We build sheet-metal machinery and sell it to job shops that do steelwork and cabinets.
They are asking for an enclosed fiber laser cutting machine, and we want to make our own.

1. It cuts a full 3000 x 1500 mm sheet with 1000 W. Whatever carries the sheet takes 7000 N.
2. Rapid travel is 80 m/min along both sides of the sheet and 30 m/min in height. The long moves accelerate at 0.7 g. Cut sizes hold within 0.1 mm over a metre.
3. A crane lays the full sheet on from above, 750 to 950 mm over the floor. One person brings it to the cutting position.
4. With its guards shut it is a class 1 laser product to IEC 60825-1, and the operator can still watch the cut. With any guard open there is no beam and no powered motion. Every access has an emergency stop in reach.
5. One person clears slag and offcuts without climbing in.
6. The customer's fume fan gives about 2 kPa of suction at 150 mm hoses.
7. Supply is 380 V three-phase with neutral, 7 kW without the chiller. The chiller gives 10 l/min through 13 mm hoses. Oxygen, nitrogen and 6 bar air are piped to the machine.
8. The bay is 10.5 m long, 3.1 m wide and 2.5 m high, guards shut, loading place included. The machine weighs at most 4000 kg and stands on a plain concrete floor.
9. Anything an operator steps on carries 1500 N.
10. It works two shifts in a dusty shop. Cutting dust must stay out of guides and electrics.
11. We plan 60 a year, at a middle price.
12. We are a cutting, folding and welding shop. Our press brake is 1250 mm long and our mill travels 1600 mm; longer work has to go out.

---

**What moves, the sheet or the head**

Moving the loaded sheet at 0.7 g would take 714 kg x 6.9 m/s² = 4900 N before the table's own mass, inside a cabin more than two sheets long. So the sheet lies still and the optics fly. A gantry runs along the 3000 mm side, a carriage runs across it, and a slide lifts the head. Strokes are 3050, 1530 and 120 mm.

The beam spans the short side. It is 2160 mm long; turned the other way it would be about 1.5 m longer, and deflection grows with the cube of the span.

**Getting a full sheet in from above**

An opening roof needs some 9 m of light-tight seam, and the crane would lower the sheet 1.4 m between walls. A side door suits forks but not slings. Instead the table rolls 4350 mm out through a rear hatch only 280 mm high, onto a stand. The whole sheet then lies clear of the open hatch.

The slat tips stand at 850 mm, in the middle of the loading range. I estimate the empty table at 220 kg, so loaded it is about 930 kg. Twelve flanged rollers carry it at home: 9120 / 12 = 760 N each on average. With 2% rolling resistance it needs about 180 N at the handle. Two 57 J buffers at each end stop it from √(2 x 114 / 930) = 0.5 m/s, and a spring plunger latches it at both ends.

Smaller sheets go in through the sliding front doors, over five ball units. These doors clear about 900 mm.

**A bed that is also the fume duct**

Two welded S235 box girders, 250 x 510 mm and 3960 mm long, carry the gantry rails. Being hollow, they serve as extraction ducts, each ending in a 150 mm spigot. With 2 kPa available, drawing from the whole field at once would spread the air thinly. A centre wall and cross walls make four cells, each with an air-operated damper, so suction can follow the head.

Below, 45 degree chutes drop scrap into four carts on castors. They leave through the side doors. The rear cart comes straight out; the front one stands behind a leg and follows by way of the rear one's place.

**Straight rails from a 1600 mm mill**

Milling the seats into the welded bed would send a 4 m weldment out 60 times a year. Instead, each side gets three steel pads 1280 mm long, which our mill can cut. Each is set true on four jack screws, bedded in 2 mm of epoxy grout, and held by M10 screws and dowels. A milled rib 3 mm high is the shoulder for both rail and rack.

**Driving 3 m at 80 m/min**

A ball screw loses here. With a 28 mm core and 3.3 m between bearings it whirls below 600 rpm, while even a 40 mm lead needs 2000 rpm. Racks have no such limit. A 30-tooth pinion advances 200 mm a turn behind a 5:1 planetary reducer.

- **Gantry:** I estimate 200 kg with carriage and slide, so 0.7 g takes about 1380 N. Each 5.4 Nm motor gives 5.4 x 5 / 0.0318 = 849 N, and the two give about 1600 N after losses. Rotor inertia and friction come on top, so the ramps use part of the 4100 N peak.
- **Carriage:** about 36 kg needs 250 N; its 2.4 Nm motor gives 355 N.
- **Slide:** 8 kg needs 133 N going up. A 1.27 Nm motor on a 10 mm lead screw gives about 700 N, and turns at 3000 rpm for 30 m/min. The screw can run back, so this motor has a brake.

The gantry rides on size 30 rails, the carriage on size 25 and the slide on size 15. At rapid the gantry brings ½ x 200 x 1.333² = 178 J to two shock absorbers of 140 J each. The carriage brings 32 J to one of 50 J. Motors still pushing at their peak add 4100 x 0.025 = 103 J and 1060 x 0.025 = 27 J: 281 and 59 J, too much for both. Larger absorbers must be chosen, with the rotors counted in.

**A light, stiff beam**

The beam is a 6063 extrusion, 160 x 200 mm in its body, with crossed ribs and thick lands under rails and rack. The same section in steel would weigh 2.9 times as much. Taking only its 8 mm walls, I is at least 3.2 x 10⁷ mm⁴. The carriage's 353 N then bends it by 353 x 1970³ / (48 x 69 000 x 3.2 x 10⁷) = 0.03 mm. Risers 110 mm high hold it 150 mm above the slats.

Seats, carriage plates and slide are milled 6061. The carriage plate, its top and the motor plate are aligned, screwed tight, then drilled and reamed together. Dowel holes reamed apart would not always meet.

**Large walls from a short brake**

The side walls are flat 1.5 mm skins welded to 50 x 50 x 3 tube, with narrow folded rims. Front and rear walls, roof and stair are divided so that no fold exceeds 1250 mm. Screws into thin walls take rivet nuts. The panels' edges are broken before folding, as a sharp one cuts hands and sheds its paint.

The windows are 4 mm filter acrylic of optical density 6 at 1070 nm, which lets 1 mW of 1000 W through. Pile strips close the door gaps, and a pile skirt closes the 25 mm between cabin and floor. A folded lap covers the seam of the front doors until a switch has opened.

**Stopping before power goes**

Eight two-channel switches guard the doors and hatch. Opening one cuts the laser's interlock and mains at once, and the controller brakes the axes: 1.333 / 6.9 = 0.19 s. At 0.3 s the safe torque off of every drive opens and the Z brake closes. Eleven stop buttons sit at the console, at the hatch, inside the side door jambs and on the walls outside, by the side doors' hinges. Those inside are in reach only once a door is open.

**Cables, dust and electrics**

Three drag chains of 200 mm radius carry fiber, water, gas, oil and leads. Bellows cover the long rails and racks, and a timed pump oils them. Two gasketed cabinets hang outside the rear wall and breathe filtered room air. Phase to neutral gives 380 / √3 = 219 V, so the 220 V drives need no transformer.

**Building and servicing it**

The bed is welded first, then fitted with dampers, rollers, carts, pads and rails. Table, gantry and carriage follow. The walls close round them, then the roof, the cabinets and the stand. The walls' pile skirts are glued on after welding and paint, as heat would scorch them; the model's build order still sets those of the side and front walls before the last welds. The bellows' end frames pull off for service. The Z guides and ball nut are greased by hand.

**Check against the brief**

1. Field: met, 3050 x 1530 mm at 1000 W. Sheet load: 46 slats share 7000 N, 152 N each; to be tested on the full table.
2. Speed and acceleration: to be tested; the calculated force suffices. The gantry motors reach rated power at 1500 rpm, or 60 m/min; the last 20 m/min rely on their short-time range. Accuracy: to be tested. The encoders sit on the motors, so rack error and play reach the cut.
3. Loading: height met at 850 mm; the one-person push is to be tested.
4. Guarding: partly missed. An open guard cuts the beam and stops the axes, but the air-driven dampers and the focus motor in the head keep their supply; the door relay has no contact left, so an extension relay must switch off the focus driver and a valve which then vents the dampers' air, as a 5/2 valve holds pressure even without current. Still to be worked out are a place for the relay, as the DIN rail is full, its feedback to the door relay, and the valve's size and place in the air line. The side doors have a stop in reach, open or shut. So has the hatch. From the front opening's left edge the console's is about 1.5 m away, so the left pillar needs one too. Watching the cut: met, through the door and side windows. Class 1 is to be tested, above all how long acrylic withstands a direct beam, and how much light leaves through the pile skirt and by the 3 mm slit over each side door's pivot plate. The airflow is to be tested with the skirt on.
5. Scrap: met in layout, with the rear cart out first; one person's push on a full cart is to be tested.
6. Fume: hose size met; airflow to be tested.
7. Supply: 3.4 kW source, 2.85 kW motors and 0.48 kW of 24 V make 6.7 kW. That leaves little for losses, so it is to be tested. The source and the carriage's drive share a phase: 4150 / 219 = 19 A, against 7000 / (3 x 219) = 10.7 A in balance. The buyer has yet to say whether one phase may carry that; if not, the source needs a three-phase input. Water, gas and air connections met, with bulkheads for 13 mm hose and three of M16.
8. Size: met at 9.44 x 2.79 x 2.25 m, over stair, handles and drawn-out table, in a bay of 10.5 x 3.1 x 2.5 m. Mass: my sum by groups is near 3450 kg, under 4000; to be weighed. Riggers go by the rating, so it stands at the 4000 kg limit until the machine has been weighed. Floor: met; the bed stands on eight plates 200 mm square, and the loaded stand's six 38 mm feet press with (930 + 105) x 9.81 / (6 x 1134) = 1.5 MPa on average. Even two feet bearing it all would press with 4.5 MPa, against 20 for common C20/25 concrete.
9. Steps: ribs 294 mm apart give about 0.2 x 1500 x 294 = 88 Nm, or 196 MPa in a 300 x 3 mm tread, against 235 yield. A margin of 1.2 is too thin for a step, so the tread is 4 mm: 88 200 / (300 x 4² / 6) = 110 MPa. A load on one heel is to be tested.
10. Dust and two-shift life: partly missed, the rest to be tested. The Z guides have only wipers and a cover that is open below, towards the cut; they need a bellows too.
11. Price: not costed; the parts list must be priced for 60 a year.
12. Shop limits: lengths met except for the beam. At 2160 mm its seats must be milled outside. Turned parts and the bent tube of the cart handles need outside shops too.

Trade-offs and a fault remain:
- The cabinets sit low between the stand's rails, which is awkward for an electrician. The main switch's knob is there too, 583 mm up and beside a rail, while IEC 60204-1 asks for easy reach at 0.6 to 1.9 m: it must move before release.
- The Z thrust bearings are clamped by only 0.04 mm in a stack that can vary by more than that, so each needs fitting.
- The X rail's holes leave 1.0 mm, and their own true position may take 0.5 of it, so beam and rails are joined near 20 °C.

**Not yet in the model**

The model that follows doesn't yet have the extension relay, the vent valve and the left pillar's stop of point 4, the larger shock absorbers, the Z guides' bellows or a main switch in easy reach. They hold up its release.

design.py (build123d, millimetres) builds the pieces and their assembly, and ends with product, the parts list, where each made piece names the folder of its shop programs. Part 1 of 6:

FILE: design.py
"""Enclosed fiber laser cutter, 1000 W, 3000 x 1500 field. x runs across the bed, y from the front wall to the rear."""

import math
from collections import defaultdict, namedtuple
from functools import cache, wraps

from build123d import *


X, Y, Z = Vector(1, 0, 0), Vector(0, 1, 0), Vector(0, 0, 1)
CUT = Mode.SUBTRACT

# ---------------------------------------------------------------- Stock and threads
SKIN, SHEET, TREAD, STRAP, PLATE, BAR, THICK, SLAB, PANE = 1.5, 3, 4, 5, 8, 12, 15, 20, 4
BEND_RADIUS = {SKIN: 2, SHEET: 4, TREAD: 5, STRAP: 6}
FRAME = 50
FRAME_TUBE, LEAF_TUBE, STILE_TUBE = (FRAME, FRAME, 3), (25, 50, 2), (25, 100, 2)  # width, height, wall
LEG_TUBE, CROSS_TUBE, SPINE_TUBE = (150, 150, 6), (80, 120, 5), (80, 80, 4)
DUCT_TUBE, DECK_TUBE, TABLE_TUBE = (100, 300, 6), (100, 40, 4), (50, 120, 4)
CAP_ANGLE, GUIDE_ANGLE, RUNNER, STOP_TUBE, STAND_TUBE = (50, 50, 5), (20, 20, 3), (40, 30, 3), (30, 30, 2), (40, 80, 3)
PITCH = {3: 0.5, 4: 0.7, 5: 0.8, 6: 1, 8: 1.25, 10: 1.5, 12: 1.75, 20: 2.5}
CLEAR = {3: 3.4, 4: 4.5, 5: 5.5, 6: 6.6, 8: 9, 10: 11}
SINK = {4: 8, 5: 9.5, 6: 11, 8: 14, 10: 18}
RIVET_NUT = {4: (6, 8.5), 5: (7, 10), 6: (9, 11)}  # hole, length as set

# ---------------------------------------------------------------- Cabin
CABIN_L, CABIN_W, CABIN_H, SKIRT = 4500, 2640, 2250, 25
MID, SIDE_X = CABIN_L / 2, CABIN_W / 2
SURROUND = 140
WALL_X = SIDE_X - SURROUND  # where the white end walls meet the teal surrounds
BROW_Y, BROW_Z, CHIN_Y, SILL_Z = 240, 1950, 160, 380  # the cut corners
END_LINE = [(BROW_Y, CABIN_H), (0, BROW_Z), (0, SILL_Z), (CHIN_Y, SKIRT)]
SEAM, SEAM_Y = 2, 1180  # half the gap round a side door; its hinge edge
WINDOW_Y, WINDOW_Z, WINDOW_TOP, WINDOW_CLIP, PANE_LAP = 150, 1230, 2050, (165, 190), 30
SLOT_Y, SLOT_Z, SLOT_H = (150, 1150), 430, 30
POST_Y, JAMB_Y = 135, SEAM_Y - SEAM - FRAME / 2
FRAME_X = SIDE_X - SKIN - FRAME / 2
FRAME_IN = FRAME_X - FRAME / 2
TOP_RAIL_Z, TOP_RAIL_END = WINDOW_TOP + SEAM + FRAME / 2, 140
WAIST_Z = WINDOW_Z + PANE_LAP - FRAME / 2
RIM_JOINT, CHEEK_DEPTH, CHEEK_END = 300, 170, 410  # rims are strips welded to the flat skins
CHEEK_SCREWS = [(170, 220), (130, 560), (130, 1150), (130, 1700), (260, 2140)]
LEAF_X = SIDE_X - SKIN - LEAF_TUBE[0] / 2
SIDE_DOOR_W, SIDE_DOOR_Z, SIDE_DOOR_TOP = MID - SEAM_Y - 2 * SEAM, 28, WINDOW_TOP - SEAM
PIN, PIVOT_IN, BUSH_D, BUSH_FLANGE = 12, 40, 16, 3  # hidden pivots
BUSH_L, BUSH_COLLAR, BUSH_PRESS, BUSH_PLAY = LEAF_TUBE[1] + 1, 22, 0.04, 0.1
PIVOT_Y = SEAM_Y + SEAM + PIVOT_IN
DOOR_STOP, DOOR_STOP_AT, CHECK_Z = (20, 40, 25), (-25, 150), 2038  # stop the leaf at a right angle
PIVOT_PLATE_END, LOWER_PIN_L, UPPER_PIN_L, SLEEVE_D, PILE = 18, 24, 100, 14, 9
SKIRT_PILE = 60  # height of the pile skirt that closes the gap over the floor; a door's part starts where it swings clear of the pivot plate
WALL_SKIRT_Y, HINGE_SKIRT_Y, DOOR_SKIRT_Y = (CHIN_Y, SEAM_Y - SEAM), (JAMB_Y - FRAME / 2, PIVOT_Y + PIVOT_PLATE_END), (PIVOT_Y + 15, MID - 0.5)
HANDLE_L, HANDLE_D, HANDLE_WALL, HANDLE_SPAN, HANDLE_OUT, POST_D, POST_L = 570, 25, 2, 400, 62, 16, 55
POST_PLAY, CAP_SPIGOT, CAP_H = 0.1, (HANDLE_D - 2 * HANDLE_WALL - 0.1, 6), 2
SIDE_HANDLE, END_HANDLE = (65, 1330), (55, 1310)  # from the meeting edge, height
SWITCH, SWITCH_SPAN, SIDE_SWITCH_Y = (22, 50, 40), 32, 60
PILLAR_X, OPENING_X, RECESS, OPENING_TOP = 610, 560, 60, 1830
END_DOOR_Y, END_DOOR_W, END_DOOR_Z, END_DOOR_TOP, END_DOOR_TRAVEL = RECESS + SKIN + PILE, 588, 432, 1865, 470
DOOR_TOE, SILL_GAP = 49, 7  # the band that slopes in at the foot of an end door, and the gap under it
END_PANE_X, END_PANE_Z = (85, 520), (1075, 1775)
END_LEAF_BACK = END_DOOR_Y + SKIN + LEAF_TUBE[0]
LAP_FOOT, LAP_STEP, LAP_REACH = 30, 14, 42  # the strip behind the end doors' seam
LAP_L = (OPENING_TOP - END_DOOR_Z) / 2  # two lengths, since the brake is 1250 long
TRACK_Y, TRACK_Z, TRACK_L, HANGER_X, HANGER_SPAN = 135, 1900, 960, (92, 510), 18
TRACK_X = HANGER_X[1] + END_DOOR_TRAVEL + 31 - TRACK_L / 2
GUIDE, GUIDE_FLOOR, GUIDE_PAD, GUIDE_R, GUIDE_X, GUIDE_SCREW_Y = (22, 68), 4, (110, 13), 7, 577, (124, 146)
GUIDE_GROOVE = (END_DOOR_Y - 0.5, END_LEAF_BACK + 0.5)
ROOF_Y, ROOF_PANELS, ROOF_SCREW_X, ROOF_EDGE = 380, 4, (-1000, -500, 0, 500, 1000), 12.5
ROOF_PITCH = (CABIN_L - 2 * ROOF_Y) / ROOF_PANELS
ROOF_RAIL_Y = [ROOF_Y + k * ROOF_PITCH for k in range(1, ROOF_PANELS)]
ROOF_RAIL_Z, LUG_SPAN, LAMP_SPAN = CABIN_H - SKIN - FRAME / 2, 30, 1160
HOLDER_Y = (-1400, -500, 500, 1400)  # cable holders along the top rails
REAR_PANE, REAR_PANE_X = (450, 630), 295
HATCH_Z, HATCH_TOP, HINGE_SPAN, HINGE_OUT, HINGE_HOLES = 690, 970, 420, 10, (30, 27)
HATCH_SWITCH_X, HATCH_BAR_L = 1050, 2200
REAR_RAIL_Z = HATCH_Z - SEAM - FRAME / 2
SERVICE_Z, BULKHEAD_X, BULKHEAD_Z = 510, 1145, (440, 500, 560)  # oxygen, nitrogen, air
REAR_STOP_Z, JAMB_STOP_Z, SIDE_STOP, STOP_BOX, STOP_BOX_SPAN = 1100, 1500, (1095, 1100), (50, 100, 45), 84  # emergency stops at the hatch, inside the jambs and outside by the hinges
BED_EARTH, REAR_EARTH_X, SIDE_EARTH_Y, FRONT_EARTH_X = (905, 340), 860, 4220, 1080  # weld studs
STEP_Y, STEP_Z = (330, 630), 200
STAIR_HALF = WALL_X - SHEET  # two folded halves, since the brake is 1250 long
STAIR_SCREW_X, STAIR_SCREW_DOWN, STAIR_FEET_Y, SOLE_W, STAIR_RIBS = 440, 130, (-560, 60), 40, 7
CONSOLE_X, CONSOLE_W = 900, 400
CONSOLE_LINE = [(0, 1430), (-35, 1430), (-105, 950), (-280, 785), (-268, 728), (0, 905)]
CONSOLE_SCREWS = [(x, z) for x in (-175, 175) for z in (950, 1395)]
MONITOR, MONITOR_DOWN, DISPLAY, DISPLAY_Z, BEZEL = (325, 375), 230, (190, 145), 1720, 16
KEYBOARD, KEYBOARD_AT, TRACKBALL_AT = (250, 160), (-35, 115), (140, 115)
BUTTON_D, BUTTON_PITCH, RED_Z, GREEN_Z, KEY_DOWN = 22, 46, 1575, 1528, 450  # 22 mm buttons to IEC 60947-5-1
BUTTON_X = [(k - 1.5) * BUTTON_PITCH for k in range(4)]
KEY_X = (-BUTTON_PITCH, 0, BUTTON_PITCH)

# ---------------------------------------------------------------- Bed
BED_L, BED_Z, BED_TOP, GIRDER_X, GIRDER_W, WEB_IN, WEB_OUT = 3960, 290, 800, 1000, 250, 880, 1120
OUTER_WEB = 6
BED_FRONT, BED_REAR = MID - BED_L / 2, MID + BED_L / 2
LEG_Y, FOOT_Z, FOOT_THREAD, FLOOR_PLATE = (400, 1030), 140, 20, 200  # legs from each end of the cabin
CROSS_Y, CROSS_TOP, DUCT_Z = [1140 + 810 * k for k in range(4)], 650, 630
DUCT_BACK = BED_FRONT + DUCT_TUBE[0]
TIE_Y = BED_REAR - CROSS_TUBE[0] / 2
SPINE_L = CROSS_Y[1] - CROSS_Y[0] - CROSS_TUBE[0]
DECK_Z = DUCT_Z + DUCT_TUBE[1] / 2 + DECK_TUBE[1] / 2
BALL_UNIT_X, BALL_UNIT_SPAN, TABLE_BUFFER_X = (-640, -320, 0, 320, 640), 56, 700
SPIGOT_D, SPIGOT_WALL, SPIGOT_L = 150, 3, 300  # takes 150 mm exhaust hose
PORT, PORT_Y, PORT_Z, GATE, GATE_STROKE, CYLINDER_OUT = (200, 140), (1200, 2550), 430, (230, 170), 200, 25
CHUTE_SLOPE, CHUTE_Z, PIPE_WAY = 45, 300, (36, 45)  # degrees; its lower edge; the notch for the air pipes
FRONT_CHUTE, REAR_CHUTE = (DUCT_BACK, 690), (CROSS_Y[-1] - CROSS_TUBE[0] / 2, CROSS_TOP)  # upper edges
DRAWER_W, DRAWER_L, DRAWER_H, DRAWER_PLAY, DRAWER_TRAVEL = 1240, 870, 150, 5, 1350
DRAWER_SHIFT, DRAWER_GUIDE_Y = DRAWER_W + 2 * DRAWER_PLAY, (760, 1150)
DRAWER_Y = (CROSS_Y[1] - DRAWER_PLAY - DRAWER_W / 2, CROSS_Y[1] + DRAWER_W / 2)
DRAWER_BAY = (DRAWER_Y[0] - DRAWER_W / 2, DRAWER_Y[1] + DRAWER_W / 2 + DRAWER_PLAY)
CASTOR_D, CASTOR_H, CASTOR_TRAIL, CASTOR_SPAN, WELD_NUT_H, RUNNER_MITRE = 75, 92, 25, (710, 840), 8, 60
DRAWER_Z = CASTOR_H + WELD_NUT_H + STOP_TUBE[1]
PULL, PULL_D, PULL_WALL, PULL_R, PULL_Z = (350, 300), 20, 2, 50, 240  # a drawer's handle: reach, width
PULL_TAIL, PULL_SLOPE, PULL_LEG_Z = DRAWER_L - 10, 20, DRAWER_Z - PULL_D / 2  # its legs lie under the drawer's floor, and rise to the grip at so many degrees
PULL_RISE = PULL_Z - PULL_LEG_Z
PULL_KNEE = PULL[0] - PULL_RISE / math.tan(math.radians(PULL_SLOPE))
ROLLER_D, ROLLER_STUD, ROLLER_Y = 50, 20, (480, 1280, 2080, 2880, 3680, 4180)
SERVICE_PAD_AT, SERVICE_UNIT_Y, SERVICE_SPAN = (2900, 560), (-170, 0, 170), 130

# ---------------------------------------------------------------- Axes
Y_STROKE, X_STROKE, Z_STROKE, FOCUS_STROKE = 3050, 1530, 120, 12
Guide = namedtuple("Guide", "w h pitch screw hole sink block_w block_l height gap span block_screw thread")
HG30 = Guide(28, 26, 80, 8, 9, 12, 60, 98, 45, 6, 40, 8, 10)  # profile rails to ISO 12090, ordered with their holes within a true position of 0.5
HG25 = Guide(23, 22, 60, 6, 7, 9, 48, 84, 40, 5.5, 35, 6, 8)
HG15 = Guide(15, 15, 60, 4, 4.5, 5, 34, 62, 28, 4.3, 26, 4, 6)
Motor = namedtuple("Motor", "flange lip circle screw pilot shaft stub body cap")
Y_MOTOR = Motor(130, 12, 145, 8, 110, 22, 55, 125, 35)
X_MOTOR = Motor(80, 8, 90, 6, 70, 19, 40, 100, 30)
Z_MOTOR = Motor(60, 7, 70, 5, 50, 14, 30, 120, 28)
Reducer = namedtuple("Reducer", "d length pilot circle screw shaft reach collar plate slots floor")
Y_REDUCER = Reducer(115, 130, 80, 100, 10, 25, 55, 10, (140, 176), (90, 150), 12)
X_REDUCER = Reducer(80, 105, 60, 70, 6, 20, 40, 5.5, (100, 130), (60, 106), 8)
RATIO, TEETH, MODULE, RACK, RACK_PITCH_LINE, RACK_SCREW_IN, RACK_SCREW_PITCH, HUB, HUB_D = 5, 30, 2, 24, 22, 8, 125, 14, 48
TOOTH = 200 / TEETH  # the helical teeth's transverse section, drawn straight
PINION_R = TEETH * TOOTH / (2 * math.pi)
# The bed is longer than the mill: its seats are milled pads, set true on jack screws and bedded in epoxy, which also casts them onto the bed's dowels
PAD_L, PAD_X, PAD_H, GROUT, SHOULDER = 1280, (920, 1018), 18, 2, 3
JACK_SCREW, JACK_X, JACK_Y, PAD_DOWEL_Y, PAD_DOWEL_L = (8, 16), (932, 1008), (-400, 400), (-500, 500), 35
PAD_Y, PAD_SCREW_X, PAD_SCREW_Y = (-PAD_L, 0, PAD_L), 980, [280 * k for k in range(-2, 3)]
Y_RAIL_L, Y_RAIL_X, Y_RACK_X, Y_RAIL_Z, Y_BLOCK_Y = 3680, 945, 1000, BED_TOP + GROUT + PAD_H, 160
PAD_RIB, BLOCK_GROOVE = (Y_RAIL_X + HG30.w / 2, Y_RACK_X), HG30.block_w + 1
CUP_WALL, PILOT_PLAY, MESH_SLOT, REDUCER_PLATE_R, MOTOR_PLATE_R = 5, 0.03, 6, 8, 4
Y_PINION = (Y_RACK_X + RACK_PITCH_LINE + PINION_R, 205)
SEAT_X, SEAT_Y, SEAT_T, FLANGE_SPAN = (900, 1130), (-215, 295), 25, 140
SEAT_TOP = Y_RAIL_Z + HG30.height + SEAT_T
GANTRY_Y = MID - sum(SEAT_Y) / 2
RISER, RISER_X, RISER_SCREWS, TOE_SCREWS, DOWEL = (130, 220, 110), 985, (90, 120), (90, 190), 8
Y_SENSORS, CHAIN_ARM_AT, CHAIN_ARM_SPAN = [(1062, -180), (1092, -150)], (1100, -70), 50
DOGS = [(1, 9), (-1, 9), (-1, -15)]  # end, and distance past the stroke: two limits that trip 2.5 past it, and home
Y_DOGS = [(x, GANTRY_Y + y + way * (Y_STROKE / 2 + past)) for (x, y), (way, past) in zip([Y_SENSORS[0], *Y_SENSORS], DOGS)]
SENSOR_D, SENSOR_L, SENSOR_GAP, DOG = 12, 96, 7.5, 8
BEAM, BEAM_L, BEAM_Z, BEAM_WALL, BEAM_RIB, BEAM_LAND, SEAT_CUT = (160, 200), 2160, SEAT_TOP + RISER[2], 8, 5, 20, 2
BEAM_TOP = BEAM_Z + BEAM[1]
X_RAIL_L, X_RACK_L, TOP_RAIL_Y, SIDE_RAIL_UP, X_RACK_Y, X_BLOCK_X = 2040, 2000, -40, 50, 58, 65
X_PINION_Y = X_RACK_Y + RACK_PITCH_LINE + PINION_R
BEAM_SEATS = [((-BEAM[0] / 2, TOP_RAIL_Y + HG25.w / 2), (BEAM[1] - SEAT_CUT, BEAM[1])), ((X_RACK_Y, BEAM[0] / 2), (BEAM[1] - SEAT_CUT, BEAM[1])),
              ((-BEAM[0] / 2, SEAT_CUT - BEAM[0] / 2), (SIDE_RAIL_UP - HG25.w / 2, SIDE_RAIL_UP + HG25.w / 2 + 1))]
BEAM_END_SCREWS = [(TOP_RAIL_Y, 190), (68, 190), (-70, SIDE_RAIL_UP), (76, 9)]
X_SENSOR_Y, X_BUFFER = (2, 36), (19, BEAM_TOP + 15)
X_DOGS = [(way * (X_STROKE / 2 + past), y) for y, (way, past) in zip([X_SENSOR_Y[0], *X_SENSOR_Y], DOGS)]
SEAT_OILER, CARRIAGE_OILER_Y, OILER_SPAN, OILER_H, OIL_HOLE = (1100, 48), -80, 46, 16, 24
BRUSH_D, BRUSH_L, SEAT_BRUSH_Y, CARRIAGE_BRUSH_X = 10, 85, -135, 85
BRUSH_OUT = RACK + BRUSH_D / 2
BUFFER_D, BUFFER_L = 25, 20
Buffer = namedtuple("Buffer", "d long m stud")
BUFFER, TABLE_BUFFER = Buffer(BUFFER_D, BUFFER_L, 6, 10), Buffer(40, 32, 8, 28)
Absorber = namedtuple("Absorber", "m body rod cap nut post screw")
Y_ABSORBER, X_ABSORBER = Absorber(25, 110, 8, 22, 30, 35, 8), Absorber(20, 100, 6, 12, 24, 28, 6)
OVERRUN, ABSORBER_STROKE, ABSORBER_IN = 5, 25, 35
CARRIAGE_W, CARRIAGE_T, CARRIAGE_H, CARRIAGE_REAR, CHEEK_FRONT, MAST_Z = 220, 20, 372, 200, -175, 1690
CARRIAGE_BACK = -BEAM[0] / 2 + SEAT_CUT - HG25.height
CARRIAGE_FACE = CARRIAGE_BACK - CARRIAGE_T
CARRIAGE_UNDER = BEAM_TOP - SEAT_CUT + HG25.height
CARRIAGE_TOP = CARRIAGE_UNDER + CARRIAGE_T
CORNER_SCREW_X, PLATE_EDGE_Z, TOP_EDGE_Y = (-90, -20, 20, 90), (1100, 1200, 1340), (-85, 30, 175)
Z_DOWEL, CORNER_DOWEL_SPAN, MOTOR_DOWEL_SPAN, RIB, SEAT_PLAY = (6, 30), 144, 74, 2, 0.04
COVER_SCREWS, MAST_SCREWS = [(-158, 1060), (-158, 1460)], [(85, MAST_Z - 28), (118, MAST_Z - 28)]
Z_RAIL_X, Z_RAIL_L, Z_RAIL_MID, Z_BLOCK_Z = 55, 300, 1180, (1130, 1220)
SLIDE, SLIDE_Z, CHANNEL = (150, 30, 240), 1015, (64, 16)
SLIDE_BACK = CARRIAGE_FACE - HG15.height
SLIDE_FACE = SLIDE_BACK - SLIDE[1]
SCREW_OUT, LEAD, NUT_Z, NUT_D, NUT_L, NUT_CIRCLE, NUT_BLOCK, NUT_SCREWS = 22, 10, 1175, 28, (-47, 10), 38, (CHANNEL[0] - SEAT_PLAY, 40), (48, 24)
SCREW_Y = CARRIAGE_FACE - SCREW_OUT
HOUSING, HOUSING_SPAN, LOWER_Z, UPPER_Z, CAP_SCREWS = (60, 41), 44, (1055, 1075), (1275, 1315), (40, 26)
UPPER_SCREW_UP, BEARING_W, UPPER_BEARING, LOWER_BEARING = (7, 19), 8, (12, 28), (10, 26)  # 7001 and 6000
PLATE_RIB = ((HOUSING[0] + SEAT_PLAY) / 2, Z_RAIL_X - HG15.w / 2)  # a shoulder for the housings inside and for a rail outside
SLIDE_RIB = (CHANNEL[0] / 2, Z_RAIL_X - HG15.block_w / 2)  # the shoulder of the right-hand blocks
MOTOR_PLATE_Z, MOTOR_PLATE_SPAN, Z_SENSOR = BEAM_Z + CARRIAGE_H, 96, (-92, 1290)
BEARING_PRESS, JOURNAL_PRESS, BEARING_PROUD, NUT_BUFFER = 0.02, 0.01, 0.04, (16.4, 28, 7)  # N7 bore, k5 journal
FOOT_PRESS, FOOT_SLIP, FOOT_FLOAT = 0.01, 0.01, 0.5  # the screw's floating end: M7 bore, g6 journal, and the room under its shoulder
HEAD_OUT, HEAD_SPAN, HEAD_ROWS, HEAD_L = 60, 75, (120.5, 145.5, 170.5), 345  # the head's six-hole mount
AMPLIFIER, AMPLIFIER_Z, AMPLIFIER_SCREWS, FOCUS_SOCKET = (18, 40, 46), 172, (31, 36), (-14, 190)
FIELD_Y = GANTRY_Y + SLIDE_FACE - HEAD_OUT
Y_PLEAT, Y_FOLDS, X_PLEAT, X_FOLDS = 35, 55, 22, 52  # a fold opens to twice its depth less 10, and shuts to 2.5
Y_TUNNEL = (916, 1103, BED_TOP + 3, 895)  # inside of the bellows: across, then bottom and top
X_TUNNEL = (-112, 88, BEAM_Z, 1232)
Y_BELLOWS_X = (Y_TUNNEL[0] + Y_TUNNEL[1]) / 2
Y_BUFFER_Z = SEAT_TOP - 15

# ---------------------------------------------------------------- Table and loading stand
SLAT_TOP, SLAT_H, SLAT_PITCH, SLATS, SLAT_TOOTH, WORK = 850, 50, 66, 46, (30, 18), (1500, 3000, 2)
TIP_Z = SLAT_TOP - 5 + Z_STROKE / 2  # the nozzle reaches 5 under the slats' tips, so it can touch off on any sheet
CUT_HEIGHT = SLAT_TOP + WORK[2] + 1 - TIP_Z
TABLE_Z, TABLE_X, COMB_X, COMB_H = 710, 821, (-780, -260, 260, 780), 70
TABLE_FRONT = DUCT_BACK + 20
TABLE_HOME_Y, TABLE_SQUEEZE = DUCT_BACK + 42, 0.6  # the front buffers are screwed out until they press the table against its latch, and locked
TABLE_HALF = FIELD_Y - TABLE_FRONT
TABLE_CROSS_Y = [FIELD_Y + k * (FIELD_Y - TABLE_HOME_Y - FRAME / 2) / 2 for k in range(-2, 3)]
SLAT_Y = [(k - (SLATS - 1) / 2) * SLAT_PITCH for k in range(SLATS)]
TABLE_END_Y, TABLE_TRAVEL = 4360, 4350  # drawn out, the whole sheet lies beyond the open hatch
TABLE_REAR = TABLE_END_Y + FRAME / 2
LATCH_X, LATCH_LIFT, LATCH_Z = 765, 12, (615, 690, 706)  # a latch block's foot, back and tooth
STAND_X, STAND_TOP, STAND_BUFFER_X = WEB_IN + STAND_TUBE[0] / 2, 655, 795
STAND_END = TABLE_REAR + TABLE_TRAVEL + TABLE_BUFFER.long
STAND_ROLLER_Y, STAND_LEG_Y = [4800 + 750 * k for k in range(6)], (5000, 6700, 8400)
STAND_FOOT_X, STAND_TIE_Z, STAND_SCREW_X = TABLE_X + TABLE_TUBE[0] / 2, SKIRT + WELD_NUT_H + FRAME / 2, (940, 970)

# ---------------------------------------------------------------- Drag chains and electrical cabinets
CHAIN_R, CHAIN_H, CHAIN_W, Z_CHAIN_W, CHAIN_SIDE, CHAIN_LINKS = 200, 45, 100, 60, 8, 8
TRAY_L, TRAY_W, TRAY_SPAN, ANCHOR_SPAN, ANCHOR_OUT = 1000, 113, 600, 30, 30
SADDLE_L, SADDLE_SPAN, SADDLE_T = 70, 36, 8
Y_CHAIN_X, Y_TRAY_Z, Y_TRAY_Y, Y_BEND_Y = 1195, 330, (1040, 2040, 3040), 1330
X_CHAIN_Y, X_TRAY_X, X_BEND_X, X_SADDLE_X = 272, (-500, 500), -500, -72
X_TRAY_Z = MAST_Z - SADDLE_T - 2 * CHAIN_R - CHAIN_H - SKIN - 0.5
Y_TRAY_SCREW_Y = [y + k * TRAY_SPAN / 2 for y in Y_TRAY_Y for k in (-1, 1)]
X_TRAY_SCREW_X = [x + k * TRAY_SPAN / 2 for x in X_TRAY_X for k in (-1, 1)]
STRAP_SCREW_Z = (BEAM_Z + 45, BEAM_Z + 75)
Z_CHAIN_X, Z_BEND_Z, Z_ANCHOR_Z, Z_SADDLE_Z, Z_STRAP_SCREWS = 72, 1850, 1730, 1630, [(55, 1170), (55, 1190)]
Z_FLAG_SCREWS = [(-x, z) for x, z in Z_STRAP_SCREWS]
Z_BEND_Y = SLIDE_FACE - BAR - SADDLE_T - 0.5 - CHAIN_H / 2 + CHAIN_R
TUB, TUB_X, TUB_RIM, GASKET = (850, 520, 240), 445, 18, (12, 6, 4)  # the gasket's width, and its height free and squeezed
TUB_Z, TUB_FACE = REAR_RAIL_Z - FRAME / 2 - TUB[1] / 2, TUB[2] - SHEET
TUB_BACK, TUB_BUFFER_AT = CABIN_L + BUFFER_L, (408, 22)  # a cabinet leans on the wall by two buffers
TUB_HANGER_X, TUB_HANGER_SPAN, TUB_HINGE_Y, TUB_HINGE_OUT = (-300, 300), 50, (-170, 170), 6
LOCK_X, LOCK_SLIP, LOCK_SPAN = 385, 13, 40  # a lock goes in LOCK_SLIP from its place, and slides its tongue under the rim
GROMMET, ENTRY_X, ENTRY_Y = (100, 40), 330, (37, 127)  # the upper entry takes what goes on to the drag chains
FAN, FAN_AT, FILTER_SIZE, FILTER_SPAN, OUTLET_Y = 120, (280, 152), 150, 134, 150
MAIN_SWITCH_AT, MAIN_SWITCH_SPAN, GLAND_AT, WATER_X, ALARM_AT = (-365, 205), 66, (-390, 120), (124, 166), (390, 120)
TUB_EARTH, DOOR_EARTH = (370, 228), (280, 200)
DRIVE_X, DRIVE_Y, DRIVE_SPAN = (320, 230, 140, 50), -142, 180
WIRE_DUCT_Y, DIN_X, DIN_Y, DIN_L, DIN_SCREW_X = (-22, 162), 65, 70, 660, (-322, 322)
BOARD, BOARD_AT, BOARD_T, BOARD_HOLE, STANDOFF = (160, 100), (-110, -135), 1.6, 3.2, 10
BOARD_SCREWS = [(x, y) for x in (-75, 0, 75) for y in (-45, 45)]
BOARD_PORTS = {"supply": (-60, -44), "brake": (-38, -44), "gas": (-20, -44), "air": (20, -44), "oil": (45, -44), "card": (70, 0),
               **{k: (x, 44) for k, x in enumerate((-60, -44, -28, -12, 12, 28, 44, 60))}}  # the numbered ones are inputs
CARD_AT, CARD_SPAN, EARTH_AT, EARTH_SPAN = (-280, -155), 150, (-60, 220), 180
SOURCE, SOURCE_AT, SOURCE_SCREWS = (440, 440, 130), (-160, -10), (464, 300)
PC, PC_AT, PC_SCREWS = (180, 240, 90), (280, -118), (204, 160)


# ================================================================ Features
Drilled = namedtuple("Drilled", "at out d depth pitch blind sink csk ream use")
_drilled = []


def piece(make):
    """A piece is built once, and keeps the list of its holes for its screws and its programs."""

    @cache
    @wraps(make)
    def built(*sizes):
        _drilled.clear()
        part = make(*sizes)
        part.holes = list(_drilled)
        return part

    return built


def at(x=0, y=0, z=0, up=Z, along=None):
    """A place whose z points up and whose x points along."""
    if along is None:
        along = Y if abs(up.X) > 0.5 else X
    return Plane((x, y, z), x_dir=along, z_dir=up).location


def row(count, pitch):
    return [(k - (count - 1) / 2) * pitch for k in range(count)]


def pair(span, middle=0):
    return (middle - span / 2, middle + span / 2)


def corners(a, b):
    return [(u, v) for u in pair(a) for v in pair(b)]


def on_circle(d):
    return corners(d / math.sqrt(2), d / math.sqrt(2))


def block(x, y, z, mode=Mode.ADD):
    """A box; each side is a pair of limits, or a size about the origin."""
    limits = [sorted(s) if isinstance(s, tuple) else pair(s) for s in (x, y, z)]
    with Locations([tuple(s[0] for s in limits)]):
        Box(*(s[1] - s[0] for s in limits), align=Align.MIN, mode=mode)


def rods(points, way, d, length, mode=Mode.ADD):
    with Locations([at(*p, up=way) for p in points]):
        Cylinder(d / 2, length, align=(Align.CENTER, Align.CENTER, Align.MIN), mode=mode)


def across(way, start, end):
    """The sketch plane for an extrusion from start to end: its axes are (y, z), (x, z) or (x, y)."""
    return Plane.YZ.offset(start) if way == X else Plane.XZ.offset(-end) if way == Y else Plane.XY.offset(start)


def prism(points, way, limits, r=0, mode=Mode.ADD):
    start, end = sorted(limits) if isinstance(limits, tuple) else pair(limits)
    with BuildSketch(across(way, start, end)) as outline:
        Polygon(*points, align=None)
        if r:
            fillet(outline.vertices(), r)
    extrude(outline.sketch, end - start, mode=mode)


def box_line(a, b):
    (a0, a1), (b0, b1) = (s if isinstance(s, tuple) else pair(s) for s in (a, b))
    return [(a0, b0), (a1, b0), (a1, b1), (a0, b1)]


def lathe(points, mode=Mode.ADD):
    """Revolves (diameter, z) points about z."""
    with BuildSketch(Plane.XZ) as profile:
        Polygon(*[(d / 2, z) for d, z in points], align=None)
    revolve(profile.sketch, Axis.Z, mode=mode)


def hexagon(flats, z, mode=Mode.ADD):
    r = flats / math.sqrt(3)
    prism([(r * math.cos(k * math.pi / 3), r * math.sin(k * math.pi / 3)) for k in range(6)], Z, z, mode=mode)


def inset(points, depth):
    """The line that runs depth to the left of points."""
    ways = [(Vector(b) - Vector(a)).normalized() for a, b in zip(points, points[1:])]
    lefts = [Vector(-w.Y, w.X) for w in ways]
    mitres = [(a + b) / (1 + a.dot(b)) for a, b in zip([lefts[0], *lefts], [*lefts, lefts[-1]])]
    return [(p[0] + m.X * depth, p[1] + m.Y * depth) for p, m in zip(points, mitres)]


def fold(points, t, way, limits):
    """Folded sheet: one face follows points, and the metal lies to their left."""
    start, end = sorted(limits) if isinstance(limits, tuple) else pair(limits)
    other = inset(points, t)
    with BuildSketch(across(way, start, end)) as section:
        Polygon(*points, *other[::-1], align=None)
        for k in range(1, len(points) - 1):
            a, b, c = (Vector(p) for p in points[k - 1:k + 2])
            outer, inner = (points[k], other[k]) if (b - a).cross(c - b).Z > 0 else (other[k], points[k])
            fillet(section.vertices().sort_by_distance(inner)[0], BEND_RADIUS[t])
            fillet(section.vertices().sort_by_distance(outer)[0], BEND_RADIUS[t] + t)
    extrude(section.sketch, end - start)


def bend_room(t):
    return BEND_RADIUS[t] + t


def drill_point(points, out, d, depth):
    with Locations([at(*(Vector(p) - out * depth), up=-out) for p in points]):
        Cone(d / 2, 0, 0.3 * d, align=(Align.CENTER, Align.CENTER, Align.MIN), mode=CUT)


def drilled(points, out, d, depth, blind=False, sink=None, csk=0, ream=False, use=""):
    """Holes into the face that looks out; sink is a counterbore's diameter and depth."""
    rods(points, -out, d, depth, CUT)
    if blind:
        drill_point(points, out, d, depth)
    if sink:
        rods(points, -out, *sink, CUT)
    if csk:
        with Locations([at(*p, up=-out) for p in points]):
            Cone(csk / 2, d / 2, (csk - d) / 2, align=(Align.CENTER, Align.CENTER, Align.MIN), mode=CUT)
    _drilled.extend(Drilled(Vector(p), out, d, depth, 0, blind, sink, csk, ream, use) for p in points)


def bored(point, out, d, depth):
    """A seat for a bearing or a pilot, with its lead-in."""
    drilled([point], out, d, depth, csk=d + 1, use="bore")


def clearance(points, out, m, depth, sink=0, use=""):
    drilled(points, out, CLEAR[m], depth, sink=(SINK[m], sink) if sink else None, use=use or "screw")


def tapped(points, out, m, depth, blind=False, pitch=None, use=""):
    """Threads at their major diameter; a blind one ends in the tap drill's length and point."""
    pitch = pitch or PITCH[m]
    if blind:
        core = round(m - pitch, 1)
        rods(points, -out, core, depth + 2 * pitch, CUT)
        drill_point(points, out, core, depth + 2 * pitch)
    rods(points, -out, m, depth, CUT)
    _drilled.extend(Drilled(Vector(p), out, m, depth, pitch, blind, None, 0, False, use) for p in points)


def nutted(points, out, m, wall):
    """Holes for rivet nuts, where a wall is too thin to tap."""
    drilled(points, out, RIVET_NUT[m][0], wall, use=f"rivet nut {m}")


def through_tube(points, out, m, depth, wall):
    """The screw's head passes the near wall and clamps only the far one."""
    drilled(points, out, SINK[m], wall, use="access")
    clearance([Vector(p) - out * depth for p in points], -out, m, wall)


def stud(start, way, m, length, pitch=None):
    rods([start], way, m, length)
    _drilled.append(Drilled(Vector(start), -way, m, length, pitch or PITCH[m], False, None, 0, False, "male"))


def tube(size, way, limits):
    """Hollow section, lying along way."""
    w, h, wall = size
    prism(box_line(w, h), way, limits, r=1.5 * wall)
    prism(box_line(w - 2 * wall, h - 2 * wall), way, limits, r=0.5 * wall, mode=CUT)


def plain_tube(size, way, limits):
    with BuildPart() as p:
        tube(size, way, limits)
    return p.part


def angle(size, way, length):
    w, h, wall = size
    prism([(0, 0), (w, 0), (w, wall), (wall, wall), (wall, h), (0, h)], way, length)


def plain_angle(size, way, length):
    with BuildPart() as p:
        angle(size, way, length)
    return p.part


def plain_plate(points, way, t, r=0):
    with BuildPart() as p:
        prism(points, way, t, r)
    return p.part


# ================================================================ Standard parts
@piece
def make_cap_screw(m, length):
    head, key = {3: (5.5, 2.5), 4: (7, 3), 5: (8.5, 4), 6: (10, 5), 8: (13, 6), 10: (16, 8)}[m]
    with BuildPart() as p:
        lathe([(0, -length), (m - 1, -length), (m, 0.5 - length), (m, 0), (head, 0), (head, 0.9 * m), (0.9 * head, m), (0, m)])
        hexagon(key, (0.45 * m, m), CUT)
    return p.part


@piece
def make_button_screw(m, length):
    head, key = {4: (7.6, 2.5), 5: (9.5, 3), 6: (10.5, 4)}[m]
    with BuildPart() as p:
        lathe([(0, -length), (m - 1, -length), (m, 0.5 - length), (m, 0), (head, 0), (head, 0.08 * m), (0.85 * head, 0.3 * m), (0.5 * head, 0.55 * m), (0, 0.55 * m)])
        hexagon(key, (0.2 * m, m), CUT)
    return p.part


@piece
def make_countersunk_screw(m, length):
    with BuildPart() as p:
        lathe([(0, -length), (m - 1, -length), (m, 0.5 - length), (m, -0.62 * m), (2.24 * m, 0), (0, 0)])
        hexagon(0.6 * m, (-0.44 * m, 0), CUT)
    return p.part


@piece
def make_set_screw(m, length):
    with BuildPart() as p:
        lathe([(0, -length), (0.7 * m, -length), (m, 0.15 * m - length), (m, 0), (0, 0)])
        hexagon(m / 2, (-0.65 * m, 0), CUT)
    return p.part


@piece
def make_hex_bolt(m, length):
    with BuildPart() as p:
        rods([(0, 0, 0)], -Z, m, length)
        hexagon(1.6 * m, (0, 0.64 * m))
    return p.part


@piece
def make_nut(m, flats, height, pitch):
    with BuildPart() as p:
        hexagon(flats, (0, height))
        tapped([(0, 0, height)], Z, m, height, pitch=pitch)
    return p.part


@piece
def make_rivet_nut(m):
    """Its flush rim and the bulge behind the wall are left plain."""
    d, long = RIVET_NUT[m]
    with BuildPart() as p:
        lathe([(m + 0.4, 0), (m + 0.4, -3), (0, -3), (0, -long), (d, -long), (d, 0)])
        tapped([(0, 0, -3)], Z, m, long - 3)
    return p.part


@piece
def make_ring(bore, outside, height):
    with BuildPart() as p:
        lathe([(bore, 0), (outside, 0), (outside, height), (bore, height)])
    return p.part


@piece
def make_dowel(d, length):
    with BuildPart() as p:
        lathe([(0, 0), (0.8 * d, 0), (d, 0.1 * d), (d, length - 0.1 * d), (0.8 * d, length), (0, length)])
    return p.part


@piece
def make_headed_pin(d, length):
    """ISO 2341; the head bears on z = 0."""
    with BuildPart() as p:
        lathe([(0, -length), (d - 3, -length), (d, 3 - length), (d, 0), (1.5 * d, 0), (1.5 * d, 3), (1.5 * d - 2, 4), (0, 4)])
    return p.part


@piece
def make_strip(x, y, z):
    with BuildPart() as p:
        block(x, y, z)
    return p.part


@piece
def make_buffer(b):
    with BuildPart() as p:
        lathe([(0, 0), (b.d, 0), (b.d, b.long - 2), (b.d - 4, b.long), (0, b.long)])
        stud((0, 0, 0), -Z, b.m, b.stud)
    return p.part


@piece
def make_shock_absorber(a):
    """Its rod is drawn right out, as part of it, simplified. Origin: the mouth of its post."""
    nose = a.body - ABSORBER_IN
    with BuildPart() as p:
        stud((0, 0, -ABSORBER_IN), Z, a.m, a.body - 8, 1.5)
        rods([(0, 0, nose - 8)], Z, a.m - 2, 8)
        rods([(0, 0, nose)], Z, a.rod, ABSORBER_STROKE)
        rods([(0, 0, nose + ABSORBER_STROKE - 6)], Z, a.cap, 6)  # sinks into the nose at the end of its stroke
    return p.part


@piece
def make_earth_stud():
    """Its collar is masked from the paint."""
    with BuildPart() as p:
        rods([(0, 0, 0)], Z, 14, 3)
        stud((0, 0, 3), Z, 6, 11)
    return p.part


@piece
def make_sensor():
    with BuildPart() as p:
        stud((0, 0, 0), Z, SENSOR_D, SENSOR_L, 1)
        lathe([(0, SENSOR_L), (9, SENSOR_L), (6, SENSOR_L + 10), (0, SENSOR_L + 10)])
    return p.part


# ================================================================ Bed
WEB_Z = (BED_Z + PLATE, BED_TOP - THICK)
WEB_H = WEB_Z[1] - WEB_Z[0]


@piece
def make_girder_bottom():
    return plain_plate(box_line(GIRDER_W, BED_L), Z, PLATE)


@piece
def make_outer_web():
    return plain_plate(box_line(BED_L, (0, WEB_H)), X, OUTER_WEB)


@piece
def make_inner_web():
    with BuildPart() as p:
        block(PLATE, BED_L, (0, WEB_H))
        for y in PORT_Y:  # extraction ports
            prism(box_line(pair(PORT[0], y - MID), pair(PORT[1], PORT_Z - WEB_Z[0])), X, PLATE, r=15, mode=CUT)
        prism(box_line(pair(DUCT_TUBE[0] - 30, DUCT_TUBE[0] / 2 - BED_L / 2), pair(DUCT_TUBE[1] - 40, DUCT_Z - WEB_Z[0])), X, PLATE, r=15, mode=CUT)
        drilled([(PLATE / 2, y - MID, TABLE_Z - ROLLER_D / 2 - WEB_Z[0]) for y in ROLLER_Y], X, ROLLER_STUD + 0.2, PLATE)
    return p.part


@piece
def make_girder_top():
    with BuildPart() as p:
        block(GIRDER_W, BED_L, THICK)
        tapped([(PAD_SCREW_X - GIRDER_X, a + b, THICK / 2) for a in PAD_Y for b in PAD_SCREW_Y], Z, 10, THICK)
        drilled([(PAD_SCREW_X - GIRDER_X, a + b, THICK / 2) for a in PAD_Y for b in PAD_DOWEL_Y], Z, DOWEL, THICK, ream=True)
        tapped([(x - GIRDER_X, y - MID, THICK / 2) for x, y in Y_DOGS], Z, DOG, THICK)
    return p.part


def girder_end():
    """Closes the duct, anchors the bellows and rises to a lifting eye."""
    half, shoulder = GIRDER_W / 2, Y_TUNNEL[3] + Y_PLEAT + 3 - BED_Z
    prism([(-half, -5), (half, -5), (half, shoulder), (45, shoulder + 90), (-45, shoulder + 90), (-half, shoulder)], Y, PLATE, r=5)
    rods([(0, -PLATE / 2, shoulder + 40)], Y, 45, PLATE, CUT)
    clearance([(0, PLATE / 2, Y_BUFFER_Z - BED_Z)], Y, Y_ABSORBER.screw, PLATE)


@piece
def make_front_end_plate():
    with BuildPart() as p:
        girder_end()
    return p.part


@piece
def make_rear_end_plate():
    with BuildPart() as p:
        girder_end()
        rods([(0, -PLATE / 2, SERVICE_Z - BED_Z)], Y, SPIGOT_D - 2 * SPIGOT_WALL, PLATE, CUT)
    return p.part


@piece
def make_exhaust_spigot():
    with BuildPart() as p:
        rods([(0, 0, 0)], Z, SPIGOT_D, SPIGOT_L)
        rods([(0, 0, 0)], Z, SPIGOT_D - 2 * SPIGOT_WALL, SPIGOT_L, CUT)
    return p.part


def post_length(a, room):
    """room: from the post's foot to the axis, at the end of its stroke."""
    return room - OVERRUN - ABSORBER_STROKE - a.body + ABSORBER_IN


def absorber_post(a, length):
    with BuildPart() as p:
        rods([(0, 0, 0)], Z, a.post, length)
        tapped([(0, 0, length)], Z, a.m, ABSORBER_IN + 4, blind=True, pitch=1.5)
        tapped([(0, 0, 0)], -Z, a.screw, 2.5 * a.screw, blind=True)
    return p.part


@piece
def make_buffer_post():
    return absorber_post(Y_ABSORBER, Y_POST_L)


@piece
def make_beam_buffer_post():
    return absorber_post(X_ABSORBER, X_POST_L)


@piece
def make_cross_duct():
    with BuildPart() as p:
        tube(DUCT_TUBE, X, 2 * WEB_IN)
        tapped([(x, DUCT_TUBE[0] / 2, TABLE_Z + FRAME / 2 - DUCT_Z) for x in pair(2 * TABLE_BUFFER_X)], Y, TABLE_BUFFER.m, DUCT_TUBE[2])
    return p.part


@piece
def make_deck():
    with BuildPart() as p:
        tube(DECK_TUBE, X, 2 * WEB_IN - 40)
        nutted([(x, 0, DECK_TUBE[1] / 2) for middle in BALL_UNIT_X for x in pair(BALL_UNIT_SPAN, middle)], Z, 6, DECK_TUBE[2])
    return p.part


@piece
def make_cross_member():
    return plain_tube(CROSS_TUBE, X, 2 * WEB_IN)


@piece
def make_spine():
    return plain_tube(SPINE_TUBE, Y, SPINE_L)


@piece
def make_cross_cap():
    return plain_angle(CAP_ANGLE, Z, 2 * WEB_IN)


@piece
def make_spine_cap():
    return plain_angle(CAP_ANGLE, Z, SPINE_L)


@piece
def make_leg():
    return plain_tube(LEG_TUBE, Z, (0, BED_Z - FOOT_Z))


@piece
def make_foot_plate():
    """Closes a leg, and reaches out to carry the cabin."""
    half, reach = LEG_TUBE[0] / 2 + 10, FRAME_X + 20 - GIRDER_X
    with BuildPart() as p:
        prism([(-half, -half), (half, -half), (reach, -40), (reach, 40), (half, half), (-half, half)], Z, (-SLAB, 0), r=8)
        tapped([(0, 0, 0)], Z, FOOT_THREAD, SLAB)
        tapped([(FRAME_X - GIRDER_X, 0, 0)], Z, 10, SLAB)
    return p.part


@piece
def make_floor_plate():
    with BuildPart() as p:
        prism(box_line(FLOOR_PLATE, FLOOR_PLATE), Z, (0, SLAB), r=10)
    return p.part


@piece
def make_levelling_foot():
    with BuildPart() as p:
        lathe([(0, 0), (100, 0), (100, 10), (40, 25), (0, 25)])
        hexagon(30, (25, 40))
        stud((0, 0, 40), Z, FOOT_THREAD, 110)
    return p.part


CHUTE_SIN, CHUTE_TAN = math.sin(math.radians(CHUTE_SLOPE)), math.tan(math.radians(CHUTE_SLOPE))
SPINE_UNDER, CROSS_UNDER = CROSS_TOP - SPINE_TUBE[1], CROSS_TOP - CROSS_TUBE[1]


def chute(top):
    """Origin: on its underside, at the middle of its upper edge; y runs down the slope. Gives its length."""
    length = (top - CHUTE_Z) / CHUTE_SIN
    block(2 * WEB_IN, (0, length), (0, SHEET))
    block(SPINE_TUBE[0] + 1, (0, (top - SPINE_UNDER) / CHUTE_SIN + SHEET / CHUTE_TAN), (0, SHEET), CUT)
    return length


@piece
def make_front_chute():
    with BuildPart() as p:
        chute(FRONT_CHUTE[1])
    return p.part


@piece
def make_rear_chute():
    with BuildPart() as p:
        length = chute(REAR_CHUTE[1])
        for side in (1, -1):
            block((side * (WEB_IN - PIPE_WAY[0]), side * WEB_IN), (length - PIPE_WAY[1] / CHUTE_SIN, length), (0, SHEET), CUT)
    return p.part


@piece
def make_centre_wall():
    """Under the spine; with the cross walls it parts the bed into four cells, each with its own damper."""
    on_chute = lambda chute, way, z: (chute[0] + way * ((chute[1] - z) / CHUTE_TAN + SHEET / CHUTE_SIN), z)
    floor = BED_Z - RUNNER[0]
    (front, _), (rear, _) = on_chute(FRONT_CHUTE, 1, CHUTE_Z + 2), on_chute(REAR_CHUTE, -1, CHUTE_Z + 2)
    with BuildPart() as p:
        prism([(front, floor), (rear, floor), (rear, CHUTE_Z + 2), on_chute(REAR_CHUTE, -1, SPINE_UNDER), on_chute(FRONT_CHUTE, 1, SPINE_UNDER), (front, CHUTE_Z + 2)], X, SKIN)
        for y in CROSS_Y[:-1]:
            block(SKIN, pair(CROSS_TUBE[0] + 1, y), (CROSS_UNDER, SPINE_UNDER), CUT)
    return p.part


@piece
def make_cross_wall():
    notch, top = WEB_IN - PIPE_WAY[0], CHUTE_Z + PIPE_WAY[1]
    return plain_plate([(SKIN / 2, BED_Z), (notch, BED_Z), (notch, top), (WEB_IN, top), (WEB_IN, CROSS_UNDER), (SKIN / 2, CROSS_UNDER)], Y, SKIN)


def runner(length):
    """Its back faces the drawers; the mitred ends steer them in."""
    web, leg, wall = RUNNER
    half, lead = length / 2, leg * math.tan(math.radians(RUNNER_MITRE))
    with BuildPart() as p:
        prism([(0, -web / 2), (leg, -web / 2), (leg, wall - web / 2), (wall, wall - web / 2), (wall, web / 2 - wall), (leg, web / 2 - wall), (leg, web / 2), (0, web / 2)], Y, length)
        prism([(0, lead - half), (leg, -half), (leg, half), (0, half - lead)], Z, web, mode=Mode.INTERSECT)
    return p.part


@piece
def make_drawer_runner():
    return runner(2 * WEB_OUT)


@piece
def make_drawer_guide():
    """Steers a front drawer past the leg."""
    return runner(DRAWER_GUIDE_Y[1] - DRAWER_GUIDE_Y[0])


@piece
def make_drawer_stop():
    return plain_tube(STOP_TUBE, Y, DRAWER_BAY[1] - DRAWER_BAY[0] + 2 * RUNNER[1])


@piece
def make_scrap_drawer():
    """Origin: the middle of its underside."""
    room = bend_room(SKIN)
    with BuildPart() as p:
        for size, way, other in ((DRAWER_W, X, DRAWER_L), (DRAWER_L, Y, DRAWER_W)):
            fold([(-size / 2, DRAWER_H), (-size / 2, 0), (size / 2, 0), (size / 2, DRAWER_H)], SKIN, way, other - 2 * room)
    return p.part


@piece
def make_drawer_bearer():
    with BuildPart() as p:
        tube(STOP_TUBE, X, DRAWER_L - 10)
        clearance([(x, 0, -STOP_TUBE[1] / 2) for x in pair(CASTOR_SPAN[0])], -Z, 10, STOP_TUBE[2])
    return p.part


@piece
def make_drawer_pull():
    """Stitch-welded along the drawer's floor; reaches out under the girder to just behind the side doors. Origin: between its legs, under the drawer's outer wall."""
    leg, half = [(-PULL_TAIL, 0), (PULL_KNEE, 0), (PULL[0], PULL_RISE)], PULL[1] / 2
    with BuildPart() as p:
        with BuildLine() as path:
            FilletPolyline(*[(x, -half, z) for x, z in leg], *[(x, half, z) for x, z in leg[::-1]], radius=PULL_R)
        with BuildSketch(Plane((-PULL_TAIL, -half, 0), z_dir=X)):
            Circle(PULL_D / 2)
            Circle(PULL_D / 2 - PULL_WALL, mode=CUT)
        sweep(path=path.wire())
    return p.part

@piece
def make_castor_fork():
    """Origin: on the floor, under the swivel."""
    axle, crown = CASTOR_D / 2, CASTOR_D + 3
    with BuildPart() as p:
        prism([(-26, crown + 3), (-26, crown - 6), (CASTOR_TRAIL - 10, axle - 9), (CASTOR_TRAIL + 11, axle - 9), (CASTOR_TRAIL + 11, crown + 3)], Y, 38, r=4)
        block(CASTOR_D + 20, 32, (0, crown), CUT)
        rods([(CASTOR_TRAIL, -22, axle)], Y, 10, 44)
        rods([(0, 0, crown + 3)], Z, 50, 6)
        hexagon(19, (crown + 9, CASTOR_H))
        stud((0, 0, CASTOR_H), Z, 10, 15)
    return p.part


@piece
def make_castor_wheel():
    with BuildPart() as p:
        rods([(CASTOR_TRAIL, -14, CASTOR_D / 2)], Y, CASTOR_D, 28)
        fillet(p.edges().filter_by(GeomType.CIRCLE), 4)
        rods([(CASTOR_TRAIL, -16, CASTOR_D / 2)], Y, 24, 32)
        rods([(CASTOR_TRAIL, -16, CASTOR_D / 2)], Y, 10.05, 32, CUT)
    return p.part


@piece
def make_damper_guide():
    return plain_angle(GUIDE_ANGLE, Y, GATE[0] + GATE_STROKE + 10)


@piece
def make_damper_gate():
    """Its back slides on the web; x points into the bed."""
    lip = GUIDE_ANGLE[0] - GUIDE_ANGLE[2] - 1
    with BuildPart() as p:
        fold([(lip, GATE[1] / 2), (0.3, GATE[1] / 2), (0.3, -GATE[1] / 2), (lip, -GATE[1] / 2)], SKIN, Y, (-GATE[0] / 2, GATE[0] / 2 - bend_room(SKIN)))
        fold([(CYLINDER_OUT + 15, GATE[0] / 2), (0.3, GATE[0] / 2), (0.3, 0)], SKIN, Z, 120)
        clearance([(CYLINDER_OUT, GATE[0] / 2, 0)], Y, 10, SKIN)
    return p.part


@piece
def make_cylinder_lug():
    with BuildPart() as p:
        block((0, 2 * CYLINDER_OUT), (-PLATE, 0), 120)
        drilled([(CYLINDER_OUT, 0, 0)], Y, 22.5, PLATE)
        block((CYLINDER_OUT, 2 * CYLINDER_OUT), (-PLATE, 0), 22.5, CUT)  # the cylinder's nose slips in from the side
    return p.part


@piece
def make_cylinder():
    """ISO 6432, 25 bore; the nose points along -z."""
    with BuildPart() as p:
        lathe([(0, 0), (30, 0), (30, 25), (27, 25), (27, 255), (30, 255), (30, 280), (0, 280)])
        stud((0, 0, 0), -Z, 22, 22, 1.5)
        rods([(14, 0, 12), (14, 0, 268)], X, 12, 16)
        lathe([(0, -22), (10.1, -22), (10.1, 25), (25, 25), (25, 255), (0, 255)], CUT)
    return p.part


ROD_OUT = GATE_STROKE + 30


@piece
def make_piston_rod():
    with BuildPart() as p:
        lathe([(0, 12 - ROD_OUT), (10, 12 - ROD_OUT), (10, 25), (24.9, 25), (24.9, 55), (0, 55)])
        stud((0, 0, 12 - ROD_OUT), -Z, 10, 22, 1.25)
    return p.part


@piece
def make_table_roller():
    with BuildPart() as p:
        lathe([(0, 0), (36, 0), (36, 1), (62, 1), (62, 7), (ROLLER_D, 7), (ROLLER_D, 44), (ROLLER_D - 2, 45), (0, 45)])
        stud((0, 0, 0), -Z, ROLLER_STUD, 28, 1.5)
        hexagon(8, (38, 45), CUT)
    return p.part


@piece
def make_ball_unit():
    high = SLAT_TOP - DECK_Z - DECK_TUBE[1] / 2
    with BuildPart() as p:
        prism([(-44, 0), (0, -26), (44, 0), (0, 26)], Z, (0, 3), r=9)
        lathe([(0, 0), (40, 0), (40, 18), (30, 23), (0, 23)])
        with Locations((0, 0, high - 12.5)):
            Sphere(12.5)
        clearance([(x, 0, 3) for x in pair(BALL_UNIT_SPAN)], Z, 6, 3)
    return p.part


def latch_block(reach):
    """The plunger, at y = 0, rides up the ramp and drops behind the tooth, which holds the table against its buffers."""
    foot, back, tooth = LATCH_Z
    return plain_plate([(-reach, foot), (32, back - 20), (32, tooth - 10), (9, tooth), (5.1, tooth), (5.1, back), (-reach, back)], X, THICK)


@piece
def make_latch_block():
    return latch_block(TABLE_END_Y - BED_REAR)


@piece
def make_tray_bracket():
    long = Y_CHAIN_X + TRAY_W / 2 - WEB_OUT
    with BuildPart() as p:
        fold([(0, 45), (0, -STRAP), (long, -STRAP)], STRAP, Y, 30)
        tapped([(x, 0, 0) for x in pair(ANCHOR_SPAN, Y_CHAIN_X - WEB_OUT)], Z, 5, STRAP)
    return p.part


@piece
def make_service_pad():
    with BuildPart() as p:
        prism(box_line(500, 180), X, (0, PLATE), r=8)
        tapped([(PLATE, y, 0) for middle in SERVICE_UNIT_Y for y in pair(SERVICE_SPAN, middle)], X, 6, PLATE)
    return p.part


def rail_holes(guide, length):
    return row(round(length / guide.pitch), guide.pitch)


def rack_holes(length):
    return row(length // RACK_SCREW_PITCH, RACK_SCREW_PITCH)


@piece
def make_rail_pad():
    """The rib between the seats is the shoulder of both rail and rack."""
    with BuildPart() as p:
        block(tuple(x - GIRDER_X for x in PAD_X), PAD_L, (0, PAD_H))
        block(tuple(x - GIRDER_X for x in PAD_RIB), PAD_L, (0, PAD_H + SHOULDER))
        clearance([(PAD_SCREW_X - GIRDER_X, y, PAD_H + SHOULDER) for y in PAD_SCREW_Y], Z, 10, PAD_H + SHOULDER, sink=11)
        tapped([(x - GIRDER_X, y, PAD_H) for x in JACK_X for y in JACK_Y], Z, JACK_SCREW[0], PAD_H, use="jack")
        clearance([(PAD_SCREW_X - GIRDER_X, y, PAD_H + SHOULDER) for y in PAD_DOWEL_Y], Z, 10, PAD_H + SHOULDER, use="dowel")  # room for grout round a dowel
        tapped([(Y_RAIL_X - GIRDER_X, y, PAD_H) for y in rail_holes(HG30, PAD_L)], Z, HG30.screw, PAD_H)
        tapped([(Y_RACK_X + RACK_SCREW_IN - GIRDER_X, y, PAD_H) for y in rack_holes(PAD_L)], Z, 6, PAD_H)
    return p.part


@piece
def make_pad_grout():
    """As it has set round the screws and dowels."""
    with BuildPart() as p:
        block(tuple(x - GIRDER_X for x in PAD_X), PAD_L, (-GROUT, 0))
        rods([(PAD_SCREW_X - GIRDER_X, y, 0) for y in PAD_SCREW_Y] + [(x - GIRDER_X, y, 0) for x in JACK_X for y in JACK_Y], -Z, CLEAR[10], GROUT, CUT)
        for d, mode in ((CLEAR[10], Mode.ADD), (DOWEL, CUT)):
            rods([(PAD_SCREW_X - GIRDER_X, y, -GROUT) for y in PAD_DOWEL_Y], Z, d, GROUT + PAD_H + SHOULDER, mode)
    return p.part


# ================================================================ Table
@piece
def make_table_side():
    return plain_tube(TABLE_TUBE, Y, (0, TABLE_REAR - TABLE_FRONT))


@piece
def make_table_cross_tube():
    return plain_tube(FRAME_TUBE, X, 2 * TABLE_X)


@piece
def make_table_end_tube():
    with BuildPart() as p:
        tube(FRAME_TUBE, X, 2 * TABLE_X)
        through_tube([(x, -FRAME / 2, 0) for x in pair(HANDLE_SPAN)], -Y, 8, FRAME, FRAME_TUBE[2])
        drilled([(LATCH_X, 0, FRAME / 2)], Z, 16, FRAME)
    return p.part


@piece
def make_slat_comb():
    floor, half = SLAT_TOP - SLAT_H - TABLE_Z - FRAME, SHEET / 2 + 0.3
    slots = [point for y in SLAT_Y[::-1] for point in ((y + half, COMB_H), (y + half, floor), (y - half, floor), (y - half, COMB_H))]
    return plain_plate([(-TABLE_HALF + 8, 0), (TABLE_HALF - 8, 0), (TABLE_HALF - 8, COMB_H), *slots, (-TABLE_HALF + 8, COMB_H)], X, SHEET)


@piece
def make_slat():
    pitch, deep = SLAT_TOOTH
    half, tips = TABLE_X - 2, row(int(2 * TABLE_X // pitch), pitch)
    teeth = [point for x in tips[::-1] for point in ((x + pitch / 2, SLAT_H - deep), (x + 2, SLAT_H), (x - 2, SLAT_H))]
    return plain_plate([(-half, 0), (half, 0), (half, SLAT_H - deep), *teeth, (tips[0] - pitch / 2, SLAT_H - deep), (-half, SLAT_H - deep)], Y, SHEET)


@piece
def make_work_sheet():
    return plain_plate(box_line(*WORK[:2]), Z, (0, WORK[2]))


@piece
def make_plunger_body():
    with BuildPart() as p:
        hexagon(19, (0, 12))
        rods([(0, 0, 0)], -Z, 16, FRAME)
        lathe([(0, -FRAME), (10.1, -FRAME), (10.1, -FRAME + 30), (6.1, -FRAME + 30), (6.1, 12), (0, 12)], CUT)
    return p.part


@piece
def make_plunger_pin():
    tip = -FRAME - LATCH_LIFT
    with BuildPart() as p:
        lathe([(0, tip), (8, tip), (10, tip + 1), (10, tip + 30), (6, tip + 30), (6, 12), (18, 12), (18, 22), (32, 28), (32, 34), (22, 38), (0, 38)])
    return p.part


# ================================================================ Loading stand: it carries the table outside the hatch
STAND_UNDER, STAND_TIE_TOP = STAND_TOP - STAND_TUBE[1], STAND_TIE_Z + FRAME / 2


@piece
def make_stand_rail():
    return plain_tube(STAND_TUBE, Y, (0, STAND_END - CABIN_L - STRAP))
